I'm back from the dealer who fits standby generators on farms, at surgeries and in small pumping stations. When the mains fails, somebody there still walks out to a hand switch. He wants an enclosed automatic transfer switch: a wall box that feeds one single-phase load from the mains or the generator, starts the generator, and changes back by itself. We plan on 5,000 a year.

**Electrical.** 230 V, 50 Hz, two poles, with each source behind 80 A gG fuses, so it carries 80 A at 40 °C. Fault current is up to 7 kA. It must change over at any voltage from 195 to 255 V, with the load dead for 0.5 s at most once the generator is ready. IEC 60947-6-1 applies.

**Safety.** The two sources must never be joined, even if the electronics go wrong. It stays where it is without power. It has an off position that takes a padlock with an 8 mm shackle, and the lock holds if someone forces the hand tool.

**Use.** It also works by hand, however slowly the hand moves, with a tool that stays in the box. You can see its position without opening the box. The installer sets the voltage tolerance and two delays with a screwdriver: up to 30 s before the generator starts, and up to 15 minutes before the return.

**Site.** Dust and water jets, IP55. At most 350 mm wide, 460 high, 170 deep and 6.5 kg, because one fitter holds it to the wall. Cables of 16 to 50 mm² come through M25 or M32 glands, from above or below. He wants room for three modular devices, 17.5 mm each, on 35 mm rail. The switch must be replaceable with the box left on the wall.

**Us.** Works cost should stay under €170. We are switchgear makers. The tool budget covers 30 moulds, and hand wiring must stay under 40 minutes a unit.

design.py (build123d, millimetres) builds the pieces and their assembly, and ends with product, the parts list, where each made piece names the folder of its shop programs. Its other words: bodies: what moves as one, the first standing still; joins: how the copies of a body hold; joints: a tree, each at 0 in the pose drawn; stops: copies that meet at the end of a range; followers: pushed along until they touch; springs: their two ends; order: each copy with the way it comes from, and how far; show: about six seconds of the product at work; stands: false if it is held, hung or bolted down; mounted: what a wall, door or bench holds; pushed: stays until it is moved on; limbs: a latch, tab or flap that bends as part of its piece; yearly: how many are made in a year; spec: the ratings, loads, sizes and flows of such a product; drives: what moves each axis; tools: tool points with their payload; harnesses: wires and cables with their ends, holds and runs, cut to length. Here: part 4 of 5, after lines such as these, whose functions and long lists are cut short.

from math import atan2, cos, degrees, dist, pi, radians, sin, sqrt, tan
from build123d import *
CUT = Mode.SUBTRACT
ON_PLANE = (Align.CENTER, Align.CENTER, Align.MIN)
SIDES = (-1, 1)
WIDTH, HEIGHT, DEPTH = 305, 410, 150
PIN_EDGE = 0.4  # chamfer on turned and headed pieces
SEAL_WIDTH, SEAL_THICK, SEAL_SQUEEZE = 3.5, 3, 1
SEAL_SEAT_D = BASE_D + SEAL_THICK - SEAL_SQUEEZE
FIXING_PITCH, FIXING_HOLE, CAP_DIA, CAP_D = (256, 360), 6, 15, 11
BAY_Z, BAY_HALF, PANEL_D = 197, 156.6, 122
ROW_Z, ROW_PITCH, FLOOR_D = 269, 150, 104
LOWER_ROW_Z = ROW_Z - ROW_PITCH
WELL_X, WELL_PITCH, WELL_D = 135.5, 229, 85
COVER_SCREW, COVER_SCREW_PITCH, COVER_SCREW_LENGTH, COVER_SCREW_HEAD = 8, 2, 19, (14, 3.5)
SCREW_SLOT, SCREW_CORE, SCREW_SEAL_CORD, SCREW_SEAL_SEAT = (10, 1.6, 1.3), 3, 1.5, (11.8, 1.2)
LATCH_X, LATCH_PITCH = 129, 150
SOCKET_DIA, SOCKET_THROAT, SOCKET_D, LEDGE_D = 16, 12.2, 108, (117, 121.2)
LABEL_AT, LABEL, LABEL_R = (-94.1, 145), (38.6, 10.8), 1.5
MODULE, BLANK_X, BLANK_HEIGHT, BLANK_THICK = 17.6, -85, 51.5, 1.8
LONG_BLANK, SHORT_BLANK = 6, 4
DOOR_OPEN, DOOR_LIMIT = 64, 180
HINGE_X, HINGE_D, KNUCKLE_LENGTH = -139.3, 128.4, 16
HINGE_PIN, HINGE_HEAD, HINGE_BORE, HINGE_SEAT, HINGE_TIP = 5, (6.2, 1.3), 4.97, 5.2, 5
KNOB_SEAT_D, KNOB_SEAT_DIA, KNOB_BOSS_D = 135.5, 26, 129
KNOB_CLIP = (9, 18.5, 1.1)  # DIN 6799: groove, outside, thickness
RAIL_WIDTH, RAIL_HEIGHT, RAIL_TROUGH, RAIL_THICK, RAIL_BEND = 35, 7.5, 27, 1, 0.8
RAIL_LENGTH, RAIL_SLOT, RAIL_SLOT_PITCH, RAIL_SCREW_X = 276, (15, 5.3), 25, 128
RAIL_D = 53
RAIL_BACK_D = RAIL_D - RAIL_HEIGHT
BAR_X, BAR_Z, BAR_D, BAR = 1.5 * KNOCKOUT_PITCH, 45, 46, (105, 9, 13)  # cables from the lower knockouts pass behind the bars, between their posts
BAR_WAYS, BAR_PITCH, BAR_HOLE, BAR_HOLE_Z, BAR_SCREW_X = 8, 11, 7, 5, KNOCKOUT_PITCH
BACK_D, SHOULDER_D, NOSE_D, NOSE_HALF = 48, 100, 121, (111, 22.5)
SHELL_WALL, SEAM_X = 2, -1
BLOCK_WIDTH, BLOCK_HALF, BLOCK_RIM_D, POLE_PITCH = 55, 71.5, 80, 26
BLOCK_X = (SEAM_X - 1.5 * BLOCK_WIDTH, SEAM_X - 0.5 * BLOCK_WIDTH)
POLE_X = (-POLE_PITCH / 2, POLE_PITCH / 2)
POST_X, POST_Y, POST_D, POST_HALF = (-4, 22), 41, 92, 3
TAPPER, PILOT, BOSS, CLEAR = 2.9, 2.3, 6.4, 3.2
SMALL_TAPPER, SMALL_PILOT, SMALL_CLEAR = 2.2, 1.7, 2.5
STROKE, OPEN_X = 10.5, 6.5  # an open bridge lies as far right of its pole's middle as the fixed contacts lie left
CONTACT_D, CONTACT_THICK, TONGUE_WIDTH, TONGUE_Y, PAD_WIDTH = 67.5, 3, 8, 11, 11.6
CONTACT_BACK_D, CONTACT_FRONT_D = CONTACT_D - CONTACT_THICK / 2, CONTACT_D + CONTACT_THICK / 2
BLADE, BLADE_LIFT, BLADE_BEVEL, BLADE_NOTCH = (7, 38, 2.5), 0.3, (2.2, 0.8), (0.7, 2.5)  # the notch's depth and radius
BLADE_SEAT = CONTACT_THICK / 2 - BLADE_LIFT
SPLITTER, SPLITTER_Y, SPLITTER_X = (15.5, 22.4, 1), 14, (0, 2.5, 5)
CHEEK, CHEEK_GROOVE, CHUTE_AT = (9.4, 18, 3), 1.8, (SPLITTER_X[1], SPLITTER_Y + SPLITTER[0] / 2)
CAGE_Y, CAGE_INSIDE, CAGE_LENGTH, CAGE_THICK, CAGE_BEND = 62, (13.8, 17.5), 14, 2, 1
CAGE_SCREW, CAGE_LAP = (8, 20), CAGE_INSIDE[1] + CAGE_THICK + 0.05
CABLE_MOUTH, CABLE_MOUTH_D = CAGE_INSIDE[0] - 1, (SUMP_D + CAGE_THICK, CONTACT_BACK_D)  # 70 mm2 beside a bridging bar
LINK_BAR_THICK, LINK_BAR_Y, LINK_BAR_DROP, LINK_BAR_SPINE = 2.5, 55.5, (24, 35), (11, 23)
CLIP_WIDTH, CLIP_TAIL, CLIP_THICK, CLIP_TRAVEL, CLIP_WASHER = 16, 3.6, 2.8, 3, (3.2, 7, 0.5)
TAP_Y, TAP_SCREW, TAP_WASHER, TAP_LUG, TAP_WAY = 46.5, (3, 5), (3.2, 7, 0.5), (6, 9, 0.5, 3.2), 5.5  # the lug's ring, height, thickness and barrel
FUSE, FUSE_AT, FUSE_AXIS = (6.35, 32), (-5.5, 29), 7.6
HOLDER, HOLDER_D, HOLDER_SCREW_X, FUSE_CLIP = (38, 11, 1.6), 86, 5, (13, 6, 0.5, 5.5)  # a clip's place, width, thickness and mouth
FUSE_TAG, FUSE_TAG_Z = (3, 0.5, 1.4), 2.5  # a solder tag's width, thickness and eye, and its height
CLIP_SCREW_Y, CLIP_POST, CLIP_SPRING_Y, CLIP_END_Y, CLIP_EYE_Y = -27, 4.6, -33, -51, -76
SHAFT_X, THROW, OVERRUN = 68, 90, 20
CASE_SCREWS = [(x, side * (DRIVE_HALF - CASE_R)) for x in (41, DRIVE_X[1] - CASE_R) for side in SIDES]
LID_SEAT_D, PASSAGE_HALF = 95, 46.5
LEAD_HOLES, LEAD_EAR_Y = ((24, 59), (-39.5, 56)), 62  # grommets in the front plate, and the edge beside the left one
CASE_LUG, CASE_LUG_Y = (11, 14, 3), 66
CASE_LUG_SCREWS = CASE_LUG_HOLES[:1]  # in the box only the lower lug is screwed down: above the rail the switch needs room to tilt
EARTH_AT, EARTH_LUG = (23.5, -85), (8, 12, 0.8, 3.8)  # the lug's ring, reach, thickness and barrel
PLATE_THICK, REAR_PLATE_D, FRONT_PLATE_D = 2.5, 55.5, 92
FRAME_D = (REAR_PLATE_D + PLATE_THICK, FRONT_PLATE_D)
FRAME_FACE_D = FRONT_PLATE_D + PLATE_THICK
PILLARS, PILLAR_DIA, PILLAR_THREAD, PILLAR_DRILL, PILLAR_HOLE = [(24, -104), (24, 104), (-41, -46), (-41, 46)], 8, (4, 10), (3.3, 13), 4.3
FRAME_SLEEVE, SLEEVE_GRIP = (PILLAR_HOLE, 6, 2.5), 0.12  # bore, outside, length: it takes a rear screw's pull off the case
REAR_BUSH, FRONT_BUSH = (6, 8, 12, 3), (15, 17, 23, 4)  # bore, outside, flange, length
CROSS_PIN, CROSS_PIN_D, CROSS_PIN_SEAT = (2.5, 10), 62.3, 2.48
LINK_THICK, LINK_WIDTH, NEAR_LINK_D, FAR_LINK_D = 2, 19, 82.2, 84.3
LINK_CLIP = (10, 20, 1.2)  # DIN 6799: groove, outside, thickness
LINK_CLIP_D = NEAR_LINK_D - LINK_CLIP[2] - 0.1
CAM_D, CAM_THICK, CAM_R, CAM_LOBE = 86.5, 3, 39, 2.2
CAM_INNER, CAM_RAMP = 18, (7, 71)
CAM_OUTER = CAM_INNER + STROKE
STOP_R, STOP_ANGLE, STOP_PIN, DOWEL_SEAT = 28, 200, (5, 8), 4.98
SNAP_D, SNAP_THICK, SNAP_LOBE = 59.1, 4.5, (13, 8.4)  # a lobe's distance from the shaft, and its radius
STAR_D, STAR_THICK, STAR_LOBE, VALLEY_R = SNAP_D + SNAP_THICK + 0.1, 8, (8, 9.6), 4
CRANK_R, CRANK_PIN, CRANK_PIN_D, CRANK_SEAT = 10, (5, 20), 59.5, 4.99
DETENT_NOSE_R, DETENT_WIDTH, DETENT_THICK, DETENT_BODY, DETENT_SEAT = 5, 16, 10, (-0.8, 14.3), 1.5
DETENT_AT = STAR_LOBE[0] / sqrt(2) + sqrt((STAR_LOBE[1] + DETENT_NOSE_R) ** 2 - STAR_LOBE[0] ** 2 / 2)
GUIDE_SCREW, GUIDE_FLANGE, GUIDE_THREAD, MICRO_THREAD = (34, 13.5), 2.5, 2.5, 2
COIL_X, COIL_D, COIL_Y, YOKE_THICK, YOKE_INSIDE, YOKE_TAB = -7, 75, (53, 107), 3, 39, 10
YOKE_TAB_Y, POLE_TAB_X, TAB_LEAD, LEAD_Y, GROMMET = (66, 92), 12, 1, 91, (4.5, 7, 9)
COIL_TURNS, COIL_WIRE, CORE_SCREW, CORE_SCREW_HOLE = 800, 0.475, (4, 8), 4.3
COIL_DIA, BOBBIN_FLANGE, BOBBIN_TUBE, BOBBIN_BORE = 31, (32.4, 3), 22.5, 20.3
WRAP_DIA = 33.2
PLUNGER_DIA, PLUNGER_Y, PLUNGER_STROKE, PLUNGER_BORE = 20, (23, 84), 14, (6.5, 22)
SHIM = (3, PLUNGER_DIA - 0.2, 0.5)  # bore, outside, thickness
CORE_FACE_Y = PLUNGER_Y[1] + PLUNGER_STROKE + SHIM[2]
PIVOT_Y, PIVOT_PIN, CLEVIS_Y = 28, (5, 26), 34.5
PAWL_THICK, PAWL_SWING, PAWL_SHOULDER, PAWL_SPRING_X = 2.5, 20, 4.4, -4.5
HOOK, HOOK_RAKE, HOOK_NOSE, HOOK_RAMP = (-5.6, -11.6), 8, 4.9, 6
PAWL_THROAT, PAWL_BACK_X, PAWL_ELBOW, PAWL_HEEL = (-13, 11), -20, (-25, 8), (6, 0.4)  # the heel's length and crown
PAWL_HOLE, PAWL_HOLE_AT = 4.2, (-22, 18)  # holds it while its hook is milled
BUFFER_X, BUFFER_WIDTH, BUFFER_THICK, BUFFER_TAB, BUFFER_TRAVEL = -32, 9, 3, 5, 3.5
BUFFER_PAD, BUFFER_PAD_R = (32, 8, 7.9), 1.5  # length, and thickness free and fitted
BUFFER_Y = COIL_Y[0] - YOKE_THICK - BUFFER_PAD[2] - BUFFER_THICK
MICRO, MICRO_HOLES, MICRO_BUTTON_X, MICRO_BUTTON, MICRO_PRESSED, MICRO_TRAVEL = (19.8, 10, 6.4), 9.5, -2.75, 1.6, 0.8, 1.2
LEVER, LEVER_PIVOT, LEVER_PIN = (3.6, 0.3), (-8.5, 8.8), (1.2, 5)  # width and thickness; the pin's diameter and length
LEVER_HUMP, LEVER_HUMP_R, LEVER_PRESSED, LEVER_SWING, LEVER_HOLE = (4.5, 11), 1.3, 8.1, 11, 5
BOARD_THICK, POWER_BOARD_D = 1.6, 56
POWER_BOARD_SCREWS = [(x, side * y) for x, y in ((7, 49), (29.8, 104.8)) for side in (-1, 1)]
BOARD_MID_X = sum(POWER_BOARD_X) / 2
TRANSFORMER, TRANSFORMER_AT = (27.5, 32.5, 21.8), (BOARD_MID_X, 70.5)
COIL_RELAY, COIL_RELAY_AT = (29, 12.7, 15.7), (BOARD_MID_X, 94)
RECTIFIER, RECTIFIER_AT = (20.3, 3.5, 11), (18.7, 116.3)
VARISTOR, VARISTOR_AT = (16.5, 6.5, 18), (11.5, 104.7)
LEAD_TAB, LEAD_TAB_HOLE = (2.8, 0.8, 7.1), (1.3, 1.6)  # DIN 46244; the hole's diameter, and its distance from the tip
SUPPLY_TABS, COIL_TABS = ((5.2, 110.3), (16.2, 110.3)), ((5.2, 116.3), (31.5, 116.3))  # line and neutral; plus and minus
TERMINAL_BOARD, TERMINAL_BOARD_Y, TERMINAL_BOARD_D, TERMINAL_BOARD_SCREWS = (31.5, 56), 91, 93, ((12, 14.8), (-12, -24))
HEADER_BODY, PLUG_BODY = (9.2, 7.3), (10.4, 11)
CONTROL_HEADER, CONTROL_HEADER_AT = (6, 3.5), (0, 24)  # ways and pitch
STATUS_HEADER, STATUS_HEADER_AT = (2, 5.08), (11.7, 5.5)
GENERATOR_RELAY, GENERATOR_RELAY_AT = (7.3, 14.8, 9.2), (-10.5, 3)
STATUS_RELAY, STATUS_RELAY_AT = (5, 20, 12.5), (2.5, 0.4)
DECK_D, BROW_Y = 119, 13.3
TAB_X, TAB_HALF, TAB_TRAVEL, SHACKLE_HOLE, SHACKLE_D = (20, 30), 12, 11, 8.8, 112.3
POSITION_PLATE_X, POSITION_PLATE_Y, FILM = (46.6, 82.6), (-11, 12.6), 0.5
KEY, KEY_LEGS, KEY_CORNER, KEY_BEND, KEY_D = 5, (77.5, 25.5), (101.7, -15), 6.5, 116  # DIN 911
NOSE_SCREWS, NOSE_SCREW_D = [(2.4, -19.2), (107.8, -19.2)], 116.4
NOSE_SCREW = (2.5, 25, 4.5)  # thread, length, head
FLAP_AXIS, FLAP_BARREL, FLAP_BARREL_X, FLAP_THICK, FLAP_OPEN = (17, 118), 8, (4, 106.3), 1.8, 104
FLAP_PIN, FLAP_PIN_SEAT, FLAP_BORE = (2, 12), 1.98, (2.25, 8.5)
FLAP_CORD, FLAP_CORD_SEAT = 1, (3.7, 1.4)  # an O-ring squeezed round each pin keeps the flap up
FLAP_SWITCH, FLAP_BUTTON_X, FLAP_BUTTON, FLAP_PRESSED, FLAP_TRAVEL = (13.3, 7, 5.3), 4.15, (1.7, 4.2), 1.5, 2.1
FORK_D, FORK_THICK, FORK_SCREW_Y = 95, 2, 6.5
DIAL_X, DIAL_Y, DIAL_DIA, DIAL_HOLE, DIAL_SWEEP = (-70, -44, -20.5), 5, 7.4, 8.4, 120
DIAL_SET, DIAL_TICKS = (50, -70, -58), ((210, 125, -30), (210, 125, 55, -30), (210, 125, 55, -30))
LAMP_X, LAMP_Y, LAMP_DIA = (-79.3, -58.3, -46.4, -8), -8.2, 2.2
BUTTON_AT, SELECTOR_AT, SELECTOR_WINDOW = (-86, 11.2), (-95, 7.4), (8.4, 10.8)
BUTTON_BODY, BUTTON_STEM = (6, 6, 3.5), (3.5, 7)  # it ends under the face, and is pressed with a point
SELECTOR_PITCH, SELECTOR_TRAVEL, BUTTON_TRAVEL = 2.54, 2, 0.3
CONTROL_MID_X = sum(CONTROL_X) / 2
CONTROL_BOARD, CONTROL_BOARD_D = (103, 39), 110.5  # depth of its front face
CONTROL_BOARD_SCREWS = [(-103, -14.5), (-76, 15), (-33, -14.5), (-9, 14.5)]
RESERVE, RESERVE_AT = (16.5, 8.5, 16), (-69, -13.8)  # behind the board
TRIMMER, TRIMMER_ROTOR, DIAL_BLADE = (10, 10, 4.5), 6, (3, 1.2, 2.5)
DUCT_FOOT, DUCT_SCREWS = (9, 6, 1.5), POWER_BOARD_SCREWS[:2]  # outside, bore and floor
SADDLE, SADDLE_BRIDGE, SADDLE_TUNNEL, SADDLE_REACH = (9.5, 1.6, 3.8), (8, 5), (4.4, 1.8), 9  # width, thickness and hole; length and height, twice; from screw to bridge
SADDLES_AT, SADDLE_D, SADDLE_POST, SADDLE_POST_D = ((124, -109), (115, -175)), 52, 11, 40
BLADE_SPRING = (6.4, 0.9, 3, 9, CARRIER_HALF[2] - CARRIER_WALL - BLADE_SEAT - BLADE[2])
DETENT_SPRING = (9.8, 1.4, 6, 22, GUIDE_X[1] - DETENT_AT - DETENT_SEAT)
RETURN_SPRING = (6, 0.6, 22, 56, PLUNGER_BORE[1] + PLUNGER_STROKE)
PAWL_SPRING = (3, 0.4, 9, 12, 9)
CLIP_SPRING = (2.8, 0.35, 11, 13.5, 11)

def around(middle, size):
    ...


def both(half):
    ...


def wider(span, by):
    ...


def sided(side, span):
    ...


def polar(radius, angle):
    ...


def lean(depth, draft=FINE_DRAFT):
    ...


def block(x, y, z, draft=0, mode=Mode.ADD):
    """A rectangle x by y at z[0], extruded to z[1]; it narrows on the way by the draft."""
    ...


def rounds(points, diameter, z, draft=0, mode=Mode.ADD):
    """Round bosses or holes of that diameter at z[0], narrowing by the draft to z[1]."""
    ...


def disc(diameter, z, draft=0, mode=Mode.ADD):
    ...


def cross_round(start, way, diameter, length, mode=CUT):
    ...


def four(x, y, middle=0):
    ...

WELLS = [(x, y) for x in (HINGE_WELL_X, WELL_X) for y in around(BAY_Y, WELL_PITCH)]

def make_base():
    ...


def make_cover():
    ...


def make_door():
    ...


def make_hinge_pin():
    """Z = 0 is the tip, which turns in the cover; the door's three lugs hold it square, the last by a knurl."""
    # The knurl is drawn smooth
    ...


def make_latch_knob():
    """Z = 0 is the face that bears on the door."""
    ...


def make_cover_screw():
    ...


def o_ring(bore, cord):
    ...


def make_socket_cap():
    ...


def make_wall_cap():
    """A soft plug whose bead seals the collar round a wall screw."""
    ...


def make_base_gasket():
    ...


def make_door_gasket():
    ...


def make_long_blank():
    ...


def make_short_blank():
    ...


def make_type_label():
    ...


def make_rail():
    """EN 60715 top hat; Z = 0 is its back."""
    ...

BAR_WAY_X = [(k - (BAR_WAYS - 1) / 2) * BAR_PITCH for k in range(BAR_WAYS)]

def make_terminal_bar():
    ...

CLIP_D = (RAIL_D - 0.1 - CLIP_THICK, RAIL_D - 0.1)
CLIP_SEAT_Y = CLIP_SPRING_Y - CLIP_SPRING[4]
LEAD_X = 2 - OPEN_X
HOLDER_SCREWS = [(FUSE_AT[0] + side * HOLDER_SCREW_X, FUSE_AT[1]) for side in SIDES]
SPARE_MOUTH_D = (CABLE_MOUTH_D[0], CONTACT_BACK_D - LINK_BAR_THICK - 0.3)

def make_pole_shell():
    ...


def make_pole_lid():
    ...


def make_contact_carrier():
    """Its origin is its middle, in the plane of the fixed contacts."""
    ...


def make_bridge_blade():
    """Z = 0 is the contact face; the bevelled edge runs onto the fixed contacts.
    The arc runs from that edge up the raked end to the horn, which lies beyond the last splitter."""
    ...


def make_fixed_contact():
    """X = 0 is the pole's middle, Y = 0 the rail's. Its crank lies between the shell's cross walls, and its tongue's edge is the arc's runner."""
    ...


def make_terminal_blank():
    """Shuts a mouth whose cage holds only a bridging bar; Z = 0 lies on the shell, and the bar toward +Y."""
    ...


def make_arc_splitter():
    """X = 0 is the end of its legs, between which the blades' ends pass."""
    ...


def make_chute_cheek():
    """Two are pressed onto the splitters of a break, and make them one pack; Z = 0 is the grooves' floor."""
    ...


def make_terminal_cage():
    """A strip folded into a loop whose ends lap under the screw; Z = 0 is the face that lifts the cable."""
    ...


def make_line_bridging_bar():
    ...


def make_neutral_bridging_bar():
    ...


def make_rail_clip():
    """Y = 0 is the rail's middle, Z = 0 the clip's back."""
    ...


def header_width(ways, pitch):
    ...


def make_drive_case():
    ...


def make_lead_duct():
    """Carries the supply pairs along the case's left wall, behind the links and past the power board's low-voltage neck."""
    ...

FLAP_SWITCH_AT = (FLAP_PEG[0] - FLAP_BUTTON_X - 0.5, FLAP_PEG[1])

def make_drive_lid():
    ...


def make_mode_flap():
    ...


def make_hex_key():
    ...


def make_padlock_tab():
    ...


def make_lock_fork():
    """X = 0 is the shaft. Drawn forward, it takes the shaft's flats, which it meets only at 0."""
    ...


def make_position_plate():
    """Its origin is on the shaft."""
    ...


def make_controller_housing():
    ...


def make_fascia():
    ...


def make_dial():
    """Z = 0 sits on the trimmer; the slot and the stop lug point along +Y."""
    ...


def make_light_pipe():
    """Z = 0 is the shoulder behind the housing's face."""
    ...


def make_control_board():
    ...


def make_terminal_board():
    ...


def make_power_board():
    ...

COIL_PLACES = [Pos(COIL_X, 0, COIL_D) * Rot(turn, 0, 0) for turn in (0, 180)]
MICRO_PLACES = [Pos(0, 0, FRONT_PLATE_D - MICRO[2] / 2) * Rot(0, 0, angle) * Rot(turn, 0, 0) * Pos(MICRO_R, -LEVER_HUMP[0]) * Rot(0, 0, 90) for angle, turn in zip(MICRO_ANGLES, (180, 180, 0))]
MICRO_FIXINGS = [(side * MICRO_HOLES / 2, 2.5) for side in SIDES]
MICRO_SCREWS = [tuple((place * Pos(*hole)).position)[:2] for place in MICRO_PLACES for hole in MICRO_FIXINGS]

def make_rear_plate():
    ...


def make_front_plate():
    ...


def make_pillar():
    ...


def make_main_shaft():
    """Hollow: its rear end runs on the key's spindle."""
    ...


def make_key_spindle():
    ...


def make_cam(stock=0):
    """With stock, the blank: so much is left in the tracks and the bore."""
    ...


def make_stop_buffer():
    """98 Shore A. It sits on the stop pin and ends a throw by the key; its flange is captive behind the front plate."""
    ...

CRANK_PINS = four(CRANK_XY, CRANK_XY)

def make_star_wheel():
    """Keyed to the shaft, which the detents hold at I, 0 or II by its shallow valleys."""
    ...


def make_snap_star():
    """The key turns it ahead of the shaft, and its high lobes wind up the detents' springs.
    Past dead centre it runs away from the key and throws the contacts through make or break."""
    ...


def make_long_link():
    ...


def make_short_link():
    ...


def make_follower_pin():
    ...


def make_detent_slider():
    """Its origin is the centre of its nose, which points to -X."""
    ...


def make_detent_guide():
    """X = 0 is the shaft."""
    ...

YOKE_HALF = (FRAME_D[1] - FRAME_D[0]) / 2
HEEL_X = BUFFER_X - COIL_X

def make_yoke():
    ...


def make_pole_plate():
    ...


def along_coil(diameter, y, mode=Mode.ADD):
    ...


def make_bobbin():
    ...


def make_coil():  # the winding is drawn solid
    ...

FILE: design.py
def make_coil_wrap():
    """Polyester tape over the winding and both flanges; impregnated with them, it seals the winding from the frame."""
    with BuildPart() as wrap:
        along_coil(WRAP_DIA, wider(COIL_Y, -0.2))
        along_coil(BOBBIN_FLANGE[0], COIL_Y, CUT)
        along_coil(WRAP_DIA, wider(COIL_Y, -BOBBIN_FLANGE[1]))
        along_coil(COIL_DIA, COIL_Y, CUT)
        cross_round((0, LEAD_Y, 0), (-1, 0, 0), GROMMET[0], WRAP_DIA)
    return wrap.part


def make_core_stop():
    with BuildPart() as stop:
        along_coil(PLUNGER_DIA, (CORE_FACE_Y, COIL_Y[1]))
        chamfer(stop.edges().filter_by(GeomType.CIRCLE), PIN_EDGE)
        along_coil(CORE_SCREW[0], (CORE_FACE_Y, COIL_Y[1]), CUT)
    return stop.part


def make_residual_shim():
    """Keeps a gap at the core stop, so that the plunger lets go quickly; the return spring holds it in place."""
    return washer(*SHIM)


PAWL_Z = (0.15, 0.15 + PAWL_THICK)
PAWL_SPRING_AT = (PAWL_SPRING_X, PIVOT_Y + PAWL_SHOULDER, sum(PAWL_Z) / 2)
PAWL_SPRING_POCKET = (PAWL_SPRING[0] + 0.3, PAWL_SPRING_AT[1] + PAWL_SPRING[4])
CLEVIS_Z, PIVOT_SEAT, PAWL_EYE = wider(PAWL_Z, 0.1), PIVOT_PIN[0] - 0.02, PIVOT_PIN[0] + 0.1


def make_plunger():
    with BuildPart() as plunger:
        along_coil(PLUNGER_DIA, PLUNGER_Y)
        chamfer(plunger.edges().filter_by(GeomType.CIRCLE), PIN_EDGE)
        along_coil(PLUNGER_BORE[0], (PLUNGER_Y[1] - PLUNGER_BORE[1], PLUNGER_Y[1]), CUT)
        block(both(PLUNGER_DIA), (0, CLEVIS_Y), CLEVIS_Z, mode=CUT)
        rounds([(0, PIVOT_Y)], PIVOT_SEAT, both(PLUNGER_DIA), mode=CUT)
        cross_round((PAWL_SPRING_AT[0], 0, PAWL_SPRING_AT[2]), (0, 1, 0), *PAWL_SPRING_POCKET)
    return plunger.part


def make_pawl():
    """Its hook draws a crank pin. The next pin then runs onto the ramp behind the hook, and the heel brakes it on the buffer."""
    (tip_x, tip_y), (heel, crown) = HOOK, PAWL_HEEL
    shoulder, chin, top = PIVOT_Y + PAWL_SHOULDER, PIVOT_Y - 4, BUFFER_Y - PLUNGER_STROKE
    root = (PAWL_THROAT[0], tip_y - lean(tip_x - PAWL_THROAT[0], HOOK_RAKE))
    end, (toe, instep) = tip_y - HOOK_NOSE - HOOK_RAMP, around(BUFFER_X, heel)
    hook = [PAWL_THROAT, root, HOOK, (tip_x, tip_y - HOOK_NOSE), (tip_x - HOOK_RAMP, end), (PAWL_BACK_X, end), PAWL_ELBOW, (toe, top - 5)]
    eye = [(COIL_X + x, y) for x, y in ((-7, shoulder), (0, shoulder), (2.5, CLEVIS_Y), (5.5, CLEVIS_Y), (5.5, chin))]
    with BuildPart() as pawl:
        with BuildSketch(Plane((-COIL_X, 0, PAWL_Z[0]))) as outline:
            with BuildLine():
                rim = Polyline((instep, top - crown), (instep + 3, top - crown), *eye, *hook, (toe, top - crown))
                ThreePointArc(rim @ 1, (BUFFER_X, top), rim @ 0)
            make_face()
            for radius, corners in ((0.5, [HOOK, *eye, (toe, top - crown)]), (2, [corner for corner in hook if corner != HOOK])):
                fillet([outline.vertices().sort_by_distance(corner)[0] for corner in corners], radius)
            with Locations((COIL_X, PIVOT_Y)):
                Circle(PAWL_EYE / 2, mode=CUT)
            with Locations(PAWL_HOLE_AT):
                Circle(PAWL_HOLE / 2, mode=CUT)
        extrude(amount=PAWL_THICK)
    return pawl.part


def make_buffer_plate():
    """Its tabs slide in the frame's plates."""
    with BuildPart() as plate:
        with BuildSketch():
            RectangleRounded(BUFFER_WIDTH, 2 * YOKE_HALF - 0.4, 1)
            RectangleRounded(BUFFER_TAB, 2 * (YOKE_HALF + PLATE_THICK) - 0.4, 0.5)
        extrude(amount=BUFFER_THICK)
    return plate.part


def make_buffer_pad():
    """80 Shore A."""
    with BuildPart() as pad:
        with BuildSketch():
            RectangleRounded(BUFFER_WIDTH, BUFFER_PAD[0], BUFFER_PAD_R)
        extrude(amount=BUFFER_PAD[1])
    return pad.part


def coil_spring(sizes):  # drawn as the tube that its coils fill
    outside, wire, _, _, fitted = sizes
    with BuildPart() as spring:
        disc(outside, (0, fitted))
        disc(outside - 2 * wire, (0, fitted), mode=CUT)
    return spring.part


def make_blade_spring():
    return coil_spring(BLADE_SPRING)


def make_detent_spring():
    return coil_spring(DETENT_SPRING)


def make_return_spring():
    return coil_spring(RETURN_SPRING)


def make_pawl_spring():
    return coil_spring(PAWL_SPRING)


def make_clip_spring():
    return coil_spring(CLIP_SPRING)


# Bought parts


def pan_screw(diameter, length, head, height, point=0):
    with BuildPart() as screw:
        disc(head, (0, height))
        fillet(screw.edges().group_by(Axis.Z)[-1], 0.45 * height)
        for width, breadth in ((0.55, 0.14), (0.14, 0.55)):
            block(around(0, width * head), around(0, breadth * head), (0.4 * height, height), mode=CUT)
        disc(diameter, (0, point - length))
        if point:
            with Locations((0, 0, -length)):
                Cone(0.1 * diameter, diameter / 2, point, align=ON_PLANE)
    return screw.part


def machine_screw(diameter, length):
    """ISO 7045."""
    return pan_screw(diameter, length, *{2: (4, 1.6), 2.5: (5, 2.1), 3: (5.6, 2.4), 4: (8, 3.1), 5: (9.5, 3.7)}[diameter])


def tapping_screw(diameter, length):
    return pan_screw(diameter, length, 1.9 * diameter, 0.83 * diameter, 0.8 * diameter)


def dowel(diameter, length):
    with BuildPart() as pin:
        disc(diameter, (0, length))
        chamfer(pin.edges().filter_by(GeomType.CIRCLE), diameter / 10)
    return pin.part


def washer(bore, outside, thick):
    with BuildPart() as ring:
        disc(outside, (0, thick))
        disc(bore, (0, thick), mode=CUT)
    return ring.part


def e_clip(groove, outside, thick):
    with BuildPart() as clip:
        disc(outside, (0, thick))
        disc(groove, (0, thick), mode=CUT)
        block((0, outside), around(0, 0.82 * groove), (0, thick), mode=CUT)
    return clip.part


def flanged_bush(bore, outside, flange, length):
    """Z = 0 is the flange's seat."""
    with BuildPart() as bush:
        disc(flange, (0, 1))
        disc(outside + 0.03, (0, 1 - length))
        disc(bore, (1, 1 - length), mode=CUT)
    return bush.part


def make_lead_grommet():
    bore, groove, flange = GROMMET
    with BuildPart() as grommet:
        disc(flange, (0, 1))
        disc(groove, (0, -YOKE_THICK))
        disc(flange - 1, (-YOKE_THICK, -YOKE_THICK - 1.5), 25)
        disc(bore, both(2 * YOKE_THICK), mode=CUT)
    return grommet.part


def make_terminal_screw():
    with BuildPart() as screw:
        disc(CAGE_SCREW[0], (0, -CAGE_SCREW[1]))
        chamfer(screw.edges().group_by(Axis.Z)[0], 0.6)
        with BuildSketch():
            RegularPolygon(2, 6, major_radius=False)
        extrude(amount=-7.8, mode=CUT)
    return screw.part


def make_nose_screw():
    diameter, length, head = NOSE_SCREW
    with BuildPart() as screw:
        disc(head, (0, diameter))
        fillet(screw.edges().group_by(Axis.Z)[-1], 0.3)
        disc(diameter, (0, -length))
        with BuildSketch(Plane.XY.offset(diameter)):
            RegularPolygon(1, 6, major_radius=False)
        extrude(amount=-1.4, mode=CUT)
    return screw.part


def make_microswitch():
    """It stands on Y = 0, with its button toward +Y."""
    with BuildPart() as body:
        block(around(0, MICRO[0]), (0, MICRO[1]), around(0, MICRO[2]))
        rounds(MICRO_FIXINGS, 2.3, around(0, MICRO[2]), mode=CUT)
        block(around(MICRO_BUTTON_X, 2.5), (MICRO[1] - 3.2, MICRO[1]), around(0, 3.1), mode=CUT)
        block(around(LEVER_PIVOT[0], LEVER_PIN[0] - 0.2), (LEVER_PIVOT[1], MICRO[1]), around(0, LEVER[0] + 0.1), mode=CUT)
        rounds([LEVER_PIVOT], LEVER_PIN[0] + 0.06, around(0, MICRO[2]), mode=CUT)
    return body.part


def make_microswitch_lever():
    """A hinge lever with a rounded hump, which a cam may pass both ways. Its origin is its pivot, and pressed it lies along X."""
    (width, thick), hump = LEVER, Vector(LEVER_HUMP) - Vector(LEVER_PIVOT)
    under = MICRO[1] + MICRO_BUTTON - MICRO_PRESSED - LEVER_PIVOT[1]
    with BuildPart() as lever:
        with BuildSketch():
            with Locations((0, under)):
                Rectangle(hump.X, thick, align=Align.MIN)
            with Locations(hump):
                Circle(LEVER_HUMP_R)
                Circle(LEVER_HUMP_R - thick, mode=CUT)
            split(bisect_by=Plane.ZX.offset(under))
            Rectangle(thick, under + thick, align=(Align.CENTER, Align.MIN))
        extrude(amount=width / 2, both=True)
        disc(LEVER_PIN[0], around(0, LEVER_PIN[1]))
    return lever.part


def make_microswitch_button():
    with BuildPart() as button:
        block(around(0, 2.4), (-2, MICRO_BUTTON), around(0, 3))
        fillet(button.edges().filter_by(Axis.Z).group_by(Axis.Y)[-1], 1)
    return button.part


def make_flap_switch():
    length, height, width = FLAP_SWITCH
    with BuildPart() as body:
        Box(length, width, height, align=ON_PLANE)
        rounds([(FLAP_BUTTON_X, 0)], FLAP_BUTTON[0] + 0.1, (height, height - 2 - FLAP_TRAVEL), mode=CUT)
    return body.part


def make_flap_switch_button():
    with BuildPart() as button:
        disc(FLAP_BUTTON[0], (-2, FLAP_BUTTON[1]))
        fillet(button.edges().group_by(Axis.Z)[-1], 0.4)
    return button.part


def make_fuse_holder():
    middle, width, thick, mouth = FUSE_CLIP
    with BuildPart() as holder:
        Box(*HOLDER, align=ON_PLANE)
        for side in SIDES:
            x = around(side * middle, width)
            block(x, around(0, HOLDER[1] - 2), (0, FUSE_AXIS - FUSE[0] / 2 - 0.1))
            cross_round((x[0], 0, FUSE_AXIS), (1, 0, 0), FUSE[0] + 2 * thick, width, Mode.ADD)
            cross_round((x[0], 0, FUSE_AXIS), (1, 0, 0), FUSE[0], width)
            block(x, around(0, mouth), (FUSE_AXIS, FUSE_AXIS + FUSE[0]), mode=CUT)
            rounds([(side * HOLDER_SCREW_X, 0)], SMALL_CLEAR, (0, HOLDER[2]), mode=CUT)
            tag, z = sided(side, (middle + width / 2, HOLDER[0] / 2)), around(FUSE_TAG_Z, FUSE_TAG[1])
            block(tag, around(0, FUSE_TAG[0]), z)
            rounds([(sum(tag) / 2, 0)], FUSE_TAG[2], z, mode=CUT)
    return holder.part


def make_tap_lug():
    """Its barrel stands up under the lid's hole."""
    ring, height, thick, barrel = TAP_LUG
    reach = POST_Y - TAP_Y
    with BuildPart() as lug:
        disc(ring, (0, thick))
        block(around(0, barrel - thick), (0, reach), (0, thick))
        block(around(0, barrel - thick), around(reach, thick), (0, height / 2))
        rounds([(0, reach)], barrel, (height / 2, height))
        disc(TAP_WASHER[0], (0, thick), mode=CUT)
    return lug.part

def make_earth_lug():
    """Its barrel points to +X."""
    ring, reach, thick, barrel = EARTH_LUG
    with BuildPart() as lug:
        disc(ring, (0, thick))
        block((0, reach - 4), around(0, barrel - thick), (0, thick))
        cross_round((reach, 0, barrel / 2 + 0.05), (-1, 0, 0), barrel, 5, Mode.ADD)
        disc(PILLAR_HOLE, (0, thick), mode=CUT)
    return lug.part


def make_earth_nut():
    with BuildPart() as nut:
        with BuildSketch():
            RegularPolygon(3.5, 6, major_radius=False)
        extrude(amount=3.2)
        disc(6.6, (0, 5))
        disc(4, (0, 5), mode=CUT)
    return nut.part


def make_tab_terminal():
    with BuildPart() as tab:
        Box(*LEAD_TAB, align=ON_PLANE)
        chamfer(tab.edges().filter_by(Axis.Y).group_by(Axis.Z)[-1], 0.5)
        cross_round((0, -LEAD_TAB[1], LEAD_TAB[2] - LEAD_TAB_HOLE[1]), (0, 1, 0), LEAD_TAB_HOLE[0], 2 * LEAD_TAB[1])
    return tab.part


def make_tie_saddle():
    """Its origin is under its screw; the lead lies along Y on the bridge."""
    (width, thick, hole), (length, height) = SADDLE, SADDLE_BRIDGE
    with BuildPart() as saddle:
        disc(width, (0, thick))
        block(around(0, width), (-SADDLE_REACH - length / 2, 0), (0, thick))
        block(around(0, width / 2), around(-SADDLE_REACH, length), (0, height))
        block(around(0, width), around(-SADDLE_REACH, SADDLE_TUNNEL[0]), (thick, thick + SADDLE_TUNNEL[1]), mode=CUT)
        disc(hole, (0, thick), mode=CUT)
    return saddle.part


def cased_part(size):
    with BuildPart() as part:
        Box(*size, align=ON_PLANE)
        chamfer(part.edges().group_by(Axis.Z)[-1], 0.5)
    return part.part


def plug_header(ways, pitch):
    """A header with its plug, which pulls off toward +Y; there its screws lie, and the wires enter from +Z."""
    width, (length, height), (plug_length, plug_height) = header_width(ways, pitch), HEADER_BODY, PLUG_BODY
    end = length / 2 + plug_length
    with BuildPart() as header:
        Box(width, length, height, align=ON_PLANE)
        block(around(0, width - 0.8), (length / 2, end), (0.2, plug_height))
        for x in [(k - (ways - 1) / 2) * pitch for k in range(ways)]:
            block(around(x, 2.2), around(end - 4.5, 2.8), (plug_height, plug_height - 7), mode=CUT)
            cross_round((x, end, plug_height - 4), (0, -1, 0), 2.8, 1.2)
            block(around(x, 0.5), (end, end - 2), around(plug_height - 4, 2.6), mode=CUT)
    return header.part


def make_trimmer():
    with BuildPart() as body:
        add(cased_part(TRIMMER))
        disc(TRIMMER_ROTOR + 0.05, (1, TRIMMER[2]), mode=CUT)
    return body.part


def make_trimmer_rotor():
    with BuildPart() as rotor:
        disc(TRIMMER_ROTOR, (1, TRIMMER[2]))
        block(around(0, DIAL_BLADE[1]), around(0, DIAL_BLADE[0]), (1, TRIMMER[2]), mode=CUT)
    return rotor.part


def make_selector():
    with BuildPart() as body:
        add(cased_part((7.6, 10, 6)))
        for x in around(0, SELECTOR_PITCH):
            block(around(x, 1.7), around(0, SELECTOR_TRAVEL + 3), (4, 6), mode=CUT)
    return body.part


def make_selector_slide():
    with BuildPart() as slide:
        block(around(0, 1.6), around(0, 3), (4, 7.6))
    return slide.part


def make_push_switch():
    with BuildPart() as body:
        add(cased_part(BUTTON_BODY))
        disc(BUTTON_STEM[0] + 0.1, (1, BUTTON_BODY[2]), mode=CUT)
    return body.part


def make_push_switch_stem():
    with BuildPart() as stem:
        disc(BUTTON_STEM[0], (1 + BUTTON_TRAVEL, BUTTON_STEM[1]))
    return stem.part


# Places


def front(x, z, depth=0):
    """Turns a piece to face the viewer."""
    return Location((x, -depth, z), (90, 0, 0))


OVER, UPWARD, RIGHTWARD = Rot(180, 0, 0), Rot(-90, 0, 0), Rot(0, 90, 0)
BOX, BAY, ROW, DRIVE = front(0, HEIGHT / 2), front(0, BAY_Z), front(0, ROW_Z), front(SHAFT_X, ROW_Z)
DOOR = Pos(HINGE_X, -HINGE_D, BAY_Z) * Rot(0, 0, -DOOR_OPEN) * front(-HINGE_X, 0, -HINGE_D)
KNOBS = [DOOR * Pos(LATCH_X, -side * LATCH_PITCH / 2, KNOB_SEAT_D) for side in SIDES]
RAILS = [front(0, z, RAIL_BACK_D) for z in (ROW_Z, LOWER_ROW_Z)]
BARS = [front(side * BAR_X, BAR_Z, BAR_D) for side in SIDES]
BLOCKS = [ROW * Pos(x, 0) for x in BLOCK_X]
CARRIERS = [place * Pos(OPEN_X, 0, CONTACT_D) for place in BLOCKS]
# Line and neutral of source I, then of source II; the upper end or front blade first
ENDS = [place * Pos(x, 0, CONTACT_D) * turn for place in BLOCKS for x in POLE_X for turn in (Rot(), OVER)]
BLADES = [place * Pos(x, 0) * turn * Pos(0, 0, BLADE_SEAT) for place in CARRIERS for x in POLE_X for turn in (Rot(), OVER)]
CHEEKS = [place * Pos(*CHUTE_AT) * turn * Pos(0, 0, -SPLITTER[1] / 2) for place in ENDS for turn in (Rot(), OVER)]
TERMINALS = [place * Pos(x, -side * CAGE_Y) for place in BLOCKS for x in POLE_X for side in SIDES]
# The cages come open; only the first block's lower two are drawn up, on the bridging bars, and their mouths are blanked
CAGE_D = (CABLE_MOUTH_D[0], CONTACT_BACK_D - LINK_BAR_THICK) * 2 + (CABLE_MOUTH_D[0],) * 4
SPARE_MOUTHS = [BLOCKS[0] * Pos(x, lean(BLOCK_RIM_D - SPARE_MOUTH_D[1]) - BLOCK_HALF, sum(SPARE_MOUTH_D) / 2) * Rot(90, 0, 0) for x in POLE_X]
TAPS = [place * Pos(LEAD_X, TAP_Y, CONTACT_THICK / 2) for place in ENDS[::2]]
HOLDERS = [place * Pos(*FUSE_AT, HOLDER_D) for place in BLOCKS]
SADDLES = [ROW * Pos(*at, SADDLE_D) for at in SADDLES_AT]
COILS = [DRIVE * place for place in COIL_PLACES]
BUFFERS = [place * Pos(HEEL_X, BUFFER_Y) * UPWARD for place in COILS]
DETENTS = [DRIVE * Rot(0, 0, turn) * Pos(0, 0, FRAME_D[0]) for turn in (0, 180)]
MICROS = [DRIVE * place for place in MICRO_PLACES]
MICRO_STATE, LEVER_STATE = (0, MICRO_PRESSED, 0), (0, LEVER_PRESSED, 0)
FLAP_SEAT = ROW * Pos(*FLAP_SWITCH_AT, FRAME_FACE_D)
EARTH = DRIVE * Pos(*EARTH_AT, FRONT_PLATE_D) * OVER
DIALS = [ROW * Pos(x, DIAL_Y, CONTROL_BOARD_D) for x in DIAL_X]
SELECTOR, BUTTON = ROW * Pos(*SELECTOR_AT, CONTROL_BOARD_D), ROW * Pos(*BUTTON_AT, CONTROL_BOARD_D)
POWER_BOARD = ROW * Pos(0, 0, POWER_BOARD_D + BOARD_THICK)
TERMINAL_FACE = ROW * Pos(BOARD_MID_X, TERMINAL_BOARD_Y, TERMINAL_BOARD_D) * Rot(0, 180, 0)
TAB = ROW * Pos(sum(TAB_X) / 2, 0)
BLADE_SPRINGS = [place * Pos(0, 0, BLADE[2]) for place in BLADES]
DETENT_SPRINGS = [place * Pos(DETENT_AT + DETENT_SEAT, 0, DETENT_THICK / 2 + 0.1) * RIGHTWARD for place in DETENTS]
RETURN_SPRINGS = [place * Pos(0, PLUNGER_Y[1] - PLUNGER_BORE[1]) * UPWARD for place in COILS]
PAWL_SPRINGS = [place * Pos(*PAWL_SPRING_AT) * UPWARD for place in COILS]
BUFFER_PADS = [place * Pos(0, 0, BUFFER_THICK + BUFFER_PAD[2]) * OVER for place in BUFFERS]
CLIP_POSTS = [place * Pos(0, CLIP_SCREW_Y, CLIP_D[0] - 0.1) * OVER for place in BLOCKS]
CLIP_SPRINGS = [place * Pos(0, CLIP_SEAT_Y, (CLIP_D[0] + RAIL_D) / 2) * UPWARD for place in BLOCKS]


def copies(piece, places):
    return [place * piece for place in places]


def spread(frame, points, depth, turn=Rot()):
    return [frame * Pos(x, y, depth) * turn for x, y in points]


def at_both_ends(at):
    """A place on the power board for each source."""
    return [POWER_BOARD * Pos(at[0], -side * at[1]) for side in SIDES]


if __name__ == "__main__":
    assembly = Compound(children=[
        BOX * make_base(),  # Base-1
        BOX * make_cover(),  # Cover-1
        BOX * Pos(0, 0, SEAL_SEAT_D - SEAL_THICK) * make_base_gasket(),  # Base gasket-1
        BAY * Pos(0, 0, PANEL_D) * make_door_gasket(),  # Door gasket-1
        *copies(make_cover_screw(), spread(BOX, WELLS, WELL_D)),  # Cover screw
        *copies(o_ring(COVER_SCREW, SCREW_SEAL_CORD), spread(BOX, WELLS, WELL_D - SCREW_SEAL_SEAT[1] / 2)),  # Screw seal
        *copies(make_wall_cap(), spread(BOX, four(FIXING_PITCH[0] / 2, FIXING_PITCH[1] / 2), CAP_D)),  # Wall cap
        *copies(make_socket_cap(), spread(BAY, [(LATCH_X, side * LATCH_PITCH / 2) for side in SIDES], SOCKET_D, OVER)),  # Socket cap
        BAY * Pos(*LABEL_AT, PANEL_D) * make_type_label(),  # Type label-1
        front(BLANK_X, LOWER_ROW_Z, FLOOR_D) * make_long_blank(),  # Long blank-1
        front(BLANK_X + LONG_BLANK * MODULE, LOWER_ROW_Z, FLOOR_D) * make_short_blank(),  # Short blank-1
        DOOR * make_door(),  # Door-1
        *copies(make_hinge_pin(), [Pos(HINGE_X, -HINGE_D, BAY_Z) * turn * Pos(0, 0, -BAY_HALF - HINGE_TIP) for turn in (Rot(), OVER)]),  # Hinge pin
        *copies(make_latch_knob(), KNOBS),  # Latch knob
        *copies(e_clip(*KNOB_CLIP), [place * Pos(0, 0, KNOB_BOSS_D - KNOB_SEAT_D - KNOB_CLIP[2] - 0.1) for place in KNOBS]),  # Knob clip
        *copies(make_rail(), RAILS),  # Rail
        *copies(tapping_screw(4.2, 13), [place * Pos(side * RAIL_SCREW_X, 0, RAIL_THICK) for place in RAILS for side in SIDES]),  # Rail screw
        *copies(make_terminal_bar(), BARS),  # Terminal bar
        *copies(tapping_screw(3.5, 25), [place * Pos(side * BAR_SCREW_X, 0, BAR[2]) for place in BARS for side in SIDES]),  # Bar fixing screw
        *copies(machine_screw(5, 12), [place * Pos(x, 0, BAR[2] + 2) for place in BARS for x in BAR_WAY_X]),  # Bar screw
        *copies(make_tie_saddle(), SADDLES),  # Tie saddle
        *copies(tapping_screw(3.5, 9.5), [place * Pos(0, 0, SADDLE[1]) for place in SADDLES]),  # Saddle screw
        *copies(make_pole_shell(), BLOCKS),  # Pole shell
        *copies(make_pole_lid(), BLOCKS),  # Pole lid
        *copies(tapping_screw(TAPPER, 22), [BLOCKS[b] * Pos(POST_X[p], side * POST_Y, depth) for b, p, depth in ((0, 1, POST_D), (1, 1, FRAME_FACE_D), (0, 0, FRAME_FACE_D), (1, 0, FRAME_FACE_D)) for side in SIDES]),  # Block screw
        *copies(make_fixed_contact(), ENDS),  # Fixed contact
        *copies(make_terminal_cage(), [place * Pos(0, 0, depth) for place, depth in zip(TERMINALS, CAGE_D)]),  # Terminal cage
        *copies(make_terminal_screw(), [place * Pos(0, 0, CONTACT_FRONT_D + CAGE_SCREW[1]) for place in TERMINALS]),  # Terminal screw
        *copies(make_terminal_blank(), SPARE_MOUTHS),  # Terminal blank
        *copies(make_tap_lug(), TAPS),  # Tap lug
        *copies(washer(*TAP_WASHER), [place * Pos(0, 0, TAP_LUG[2]) for place in TAPS]),  # Tap washer
        *copies(machine_screw(*TAP_SCREW), [place * Pos(0, 0, TAP_LUG[2] + TAP_WASHER[2]) for place in TAPS]),  # Tap screw
        *copies(make_fuse_holder(), HOLDERS),  # Fuse holder
        *copies(tapping_screw(SMALL_TAPPER, 6), [screw for place in BLOCKS for screw in spread(place, HOLDER_SCREWS, HOLDER_D + HOLDER[2])]),  # Holder screw
        *copies(dowel(*FUSE), [place * Pos(-FUSE[1] / 2, 0, FUSE_AXIS) * RIGHTWARD for place in HOLDERS]),  # Fuse
        *copies(make_arc_splitter(), [place * Pos(x, SPLITTER_Y) * Plane.YZ.location for place in ENDS for x in SPLITTER_X]),  # Arc splitter
        *copies(make_chute_cheek(), CHEEKS),  # Chute cheek
        *copies(make_contact_carrier(), CARRIERS),  # Contact carrier
        *copies(make_bridge_blade(), BLADES),  # Bridge blade
        *copies(make_blade_spring(), BLADE_SPRINGS),  # Blade spring
        BLOCKS[0] * Pos(POLE_X[0], -LINK_BAR_Y, CONTACT_BACK_D) * make_line_bridging_bar(),  # Line bridging bar-1
        BLOCKS[0] * Pos(POLE_X[1], -LINK_BAR_Y, CONTACT_BACK_D) * make_neutral_bridging_bar(),  # Neutral bridging bar-1
        *copies(make_rail_clip(), [place * Pos(0, 0, CLIP_D[0]) for place in BLOCKS]),  # Rail clip
        *copies(make_clip_spring(), CLIP_SPRINGS),  # Clip spring
        *copies(washer(*CLIP_WASHER), CLIP_POSTS),  # Clip washer
        *copies(tapping_screw(SMALL_TAPPER, 9.5), [place * Pos(0, 0, CLIP_WASHER[2]) for place in CLIP_POSTS]),  # Clip screw
        ROW * make_drive_case(),  # Drive case-1
        *copies(tapping_screw(4.2, 13), spread(ROW, CASE_LUG_SCREWS, BACK_D + CASE_LUG[2])),  # Drive screw
        ROW * make_drive_lid(),  # Drive lid-1
        *copies(tapping_screw(TAPPER, 13), spread(ROW, CASE_SCREWS, LID_SEAT_D)),  # Lid screw
        *copies(make_nose_screw(), spread(ROW, NOSE_SCREWS, NOSE_SCREW_D)),  # Nose screw
        DRIVE * Pos(0, 0, REAR_PLATE_D) * make_rear_plate(),  # Rear plate-1
        DRIVE * Pos(0, 0, FRONT_PLATE_D) * make_front_plate(),  # Front plate-1
        *copies(make_pillar(), spread(DRIVE, PILLARS, FRAME_D[0])),  # Pillar
        *copies(machine_screw(4, 10), spread(DRIVE, PILLARS, REAR_PLATE_D - FRAME_SLEEVE[2], OVER) + spread(DRIVE, PILLARS, FRAME_FACE_D)),  # Frame screw
        *copies(washer(*FRAME_SLEEVE), spread(DRIVE, PILLARS, REAR_PLATE_D, OVER)),  # Frame sleeve
        DRIVE * Pos(0, 0, FRAME_D[0]) * flanged_bush(*REAR_BUSH),  # Rear bush-1
        DRIVE * Pos(0, 0, FRAME_D[1]) * OVER * flanged_bush(*FRONT_BUSH),  # Front bush-1
        DRIVE * make_main_shaft(),  # Main shaft-1
        DRIVE * Pos(0, 0, CAM_D) * make_cam(),  # Cam-1
        DRIVE * Pos(*polar(STOP_R, STOP_ANGLE), CAM_D) * dowel(*STOP_PIN),  # Stop pin-1
        DRIVE * Pos(*polar(STOP_R, STOP_ANGLE), CAM_D + CAM_THICK) * make_stop_buffer(),  # Stop buffer-1
        DRIVE * Pos(0, 0, STAR_D) * make_star_wheel(),  # Star wheel-1
        *copies(dowel(*CRANK_PIN), spread(DRIVE, CRANK_PINS, CRANK_PIN_D)),  # Crank pin
        DRIVE * Pos(0, 0, SNAP_D) * make_snap_star(),  # Snap star-1
        DRIVE * make_key_spindle(),  # Key spindle-1
        DRIVE * Pos(-CROSS_PIN[1] / 2, 0, CROSS_PIN_D) * RIGHTWARD * dowel(*CROSS_PIN),  # Cross pin-1
        DRIVE * Pos(0, 0, FAR_LINK_D) * make_long_link(),  # Long link-1
        DRIVE * Pos(0, 0, NEAR_LINK_D) * make_short_link(),  # Short link-1
        *copies(make_follower_pin(), [DRIVE * Pos(CAM_OUTER, 0, FAR_LINK_D + LINK_THICK), DRIVE * Pos(-CAM_INNER, 0, NEAR_LINK_D + LINK_THICK)]),  # Follower pin
        DRIVE * Pos(0, 0, LINK_CLIP_D) * e_clip(*LINK_CLIP),  # Link clip-1
        *copies(make_detent_guide(), DETENTS),  # Detent guide
        *copies(make_detent_slider(), [place * Pos(DETENT_AT, 0, 0.1) for place in DETENTS]),  # Detent slider
        *copies(make_detent_spring(), DETENT_SPRINGS),  # Detent spring
        *copies(machine_screw(GUIDE_THREAD, 5), spread(DRIVE, four(*GUIDE_SCREW), FRAME_D[0] + GUIDE_FLANGE)),  # Guide screw
        *copies(make_yoke(), COILS),  # Yoke
        *copies(make_lead_grommet(), [place * Pos(-YOKE_INSIDE / 2 - YOKE_THICK, LEAD_Y) * RIGHTWARD * OVER for place in COILS] + spread(DRIVE, LEAD_HOLES, FRAME_FACE_D)),  # Lead grommet
        *copies(make_pole_plate(), COILS),  # Pole plate
        *copies(make_buffer_pad(), BUFFER_PADS),  # Buffer pad
        *copies(make_buffer_plate(), BUFFERS),  # Buffer plate
        *copies(make_bobbin(), COILS),  # Bobbin
        *copies(make_coil(), COILS),  # Coil
        *copies(make_coil_wrap(), COILS),  # Coil wrap
        *copies(make_core_stop(), COILS),  # Core stop
        *copies(machine_screw(*CORE_SCREW), [place * Pos(0, COIL_Y[1] + YOKE_THICK) * UPWARD for place in COILS]),  # Core screw
        *copies(make_residual_shim(), [place * Pos(0, CORE_FACE_Y - SHIM[2]) * UPWARD for place in COILS]),  # Residual shim
        *copies(make_plunger(), COILS),  # Plunger
        *copies(make_return_spring(), RETURN_SPRINGS),  # Return spring
        *copies(make_pawl(), COILS),  # Pawl
        *copies(make_pawl_spring(), PAWL_SPRINGS),  # Pawl spring
        *copies(dowel(*PIVOT_PIN), spread(DRIVE, [(COIL_X, -side * PIVOT_Y) for side in SIDES], REAR_PLATE_D - 0.3)),  # Pawl pin
        *copies(make_microswitch(), MICROS),  # Microswitch
        *copies(make_microswitch_button(), [place * Pos(MICRO_BUTTON_X, MICRO[1] - state) for place, state in zip(MICROS, MICRO_STATE)]),  # Microswitch button
        *copies(make_microswitch_lever(), [place * Pos(*LEVER_PIVOT) * Rot(0, 0, LEVER_PRESSED - state) for place, state in zip(MICROS, LEVER_STATE)]),  # Microswitch lever
        *copies(machine_screw(MICRO_THREAD, 10), spread(DRIVE, MICRO_SCREWS, FRONT_PLATE_D - MICRO[2], OVER)),  # Microswitch screw
        FLAP_SEAT * make_flap_switch(),  # Flap switch-1
        FLAP_SEAT * Pos(FLAP_BUTTON_X, 0, FLAP_SWITCH[1] - FLAP_PRESSED) * make_flap_switch_button(),  # Flap switch button-1
        DRIVE * Pos(*EARTH_AT, FRAME_FACE_D) * machine_screw(4, 10),  # Earth screw-1
        EARTH * make_earth_lug(),  # Earth lug-1
        EARTH * Pos(0, 0, EARTH_LUG[2]) * make_earth_nut(),  # Earth nut-1
        TAB * make_padlock_tab(),  # Padlock tab-1
        DRIVE * Pos(0, 0, FORK_D) * make_lock_fork(),  # Lock fork-1

        *copies(tapping_screw(SMALL_TAPPER, 9.5), spread(TAB, [(0, side * FORK_SCREW_Y) for side in SIDES], FORK_D, OVER)),  # Fork screw
        ROW * make_mode_flap(),  # Mode flap-1
        *copies(dowel(*FLAP_PIN), [ROW * Pos(x, *FLAP_AXIS) * RIGHTWARD for x in (SEAM_X + 0.6, NOSE_HALF[0] - 0.6 - FLAP_PIN[1])]),  # Flap pin
        *copies(o_ring(FLAP_PIN[0], FLAP_CORD), [ROW * Pos(x, *FLAP_AXIS) * RIGHTWARD for x in wider(FLAP_BARREL_X, FLAP_CORD / 2 - FLAP_CORD_SEAT[1])]),  # Friction ring
        ROW * Pos(0, 0, KEY_D) * make_hex_key(),  # Hex key-1
        DRIVE * Pos(0, 0, DECK_D - FILM) * make_position_plate(),  # Position plate-1
        ROW * Pos(0, 0, POWER_BOARD_D) * make_power_board(),  # Power board-1
        *copies(tapping_screw(TAPPER, 8), spread(POWER_BOARD, POWER_BOARD_SCREWS[2:], 0)),  # Power board screw
        ROW * make_lead_duct(),  # Lead duct-1
        *copies(tapping_screw(TAPPER, 9.5), spread(POWER_BOARD, DUCT_SCREWS, DUCT_FOOT[2])),  # Duct screw
        *copies(cased_part(TRANSFORMER), at_both_ends(TRANSFORMER_AT)),  # Transformer
        *copies(cased_part(COIL_RELAY), at_both_ends(COIL_RELAY_AT)),  # Coil relay
        *copies(cased_part(RECTIFIER), at_both_ends(RECTIFIER_AT)),  # Rectifier
        *copies(cased_part(VARISTOR), at_both_ends(VARISTOR_AT)),  # Varistor
        *copies(make_tab_terminal(), [place for at in SUPPLY_TABS + COIL_TABS for place in at_both_ends(at)]),  # Tab terminal
        TERMINAL_FACE * Pos(0, 0, -BOARD_THICK) * make_terminal_board(),  # Terminal board-1
        *copies(tapping_screw(SMALL_TAPPER, 6), spread(TERMINAL_FACE, TERMINAL_BOARD_SCREWS, 0)),  # Terminal board screw
        TERMINAL_FACE * Pos(*CONTROL_HEADER_AT) * plug_header(*CONTROL_HEADER),  # Control header-1
        TERMINAL_FACE * Pos(*STATUS_HEADER_AT) * Rot(0, 0, -90) * plug_header(*STATUS_HEADER),  # Status header-1
        TERMINAL_FACE * Pos(*GENERATOR_RELAY_AT) * cased_part(GENERATOR_RELAY),  # Generator relay-1
        TERMINAL_FACE * Pos(*STATUS_RELAY_AT) * cased_part(STATUS_RELAY),  # Status relay-1
        ROW * make_controller_housing(),  # Controller housing-1
        ROW * Pos(CONTROL_MID_X, 0, NOSE_D - FILM) * make_fascia(),  # Fascia-1
        ROW * Pos(CONTROL_MID_X, 0, CONTROL_BOARD_D - BOARD_THICK) * make_control_board(),  # Control board-1
        ROW * Pos(*RESERVE_AT, CONTROL_BOARD_D - BOARD_THICK) * OVER * cased_part(RESERVE),  # Reserve capacitor-1
        *copies(tapping_screw(SMALL_TAPPER, 8), spread(ROW, CONTROL_BOARD_SCREWS, CONTROL_BOARD_D - BOARD_THICK, OVER)),  # Control board screw
        *copies(make_light_pipe(), spread(ROW, [(x, LAMP_Y) for x in LAMP_X], NOSE_D - FILM - SHELL_WALL)),  # Light pipe
        *copies(make_dial(), [place * Pos(0, 0, TRIMMER[2]) * Rot(0, 0, turn) for place, turn in zip(DIALS, DIAL_SET)]),  # Dial
        *copies(make_trimmer(), DIALS),  # Trimmer
        *copies(make_trimmer_rotor(), [place * Rot(0, 0, turn) for place, turn in zip(DIALS, DIAL_SET)]),  # Trimmer rotor
        SELECTOR * make_selector(),  # Selector-1
        *copies(make_selector_slide(), [SELECTOR * Pos(x, SELECTOR_TRAVEL / 2) for x in around(0, SELECTOR_PITCH)]),  # Selector slide
        BUTTON * make_push_switch(),  # Push switch-1
        BUTTON * make_push_switch_stem(),  # Push switch stem-1
    ])


# Product

OUT, IN, UP, DOWN, LEFT, RIGHT = [0, -1, 0], [0, 1, 0], [0, 0, 1], [0, 0, -1], [-1, 0, 0], [1, 0, 0]
SOURCES = ("I", "II")
SENSES, LEVERS = ("sense I", "sense 0", "sense II"), ("lever I", "lever 0", "lever II")
IVORY, GREY, BLACK = "#d6d6c6 plastic", "#b9bbb2 plastic", "#232326 plastic"


def spot(place, x=0, y=0, z=0):
    return [round(v, 3) for v in (place * Pos(x, y, z)).position]


def heading(place, x, y, z):
    return [round(v, 5) for v in (place * Pos(x, y, z)).position - place.position]


def named(piece, *numbers):
    return [f"{piece}-{n}" for n in numbers]


def every(piece, count, first=1):
    return named(piece, *range(first, first + count))
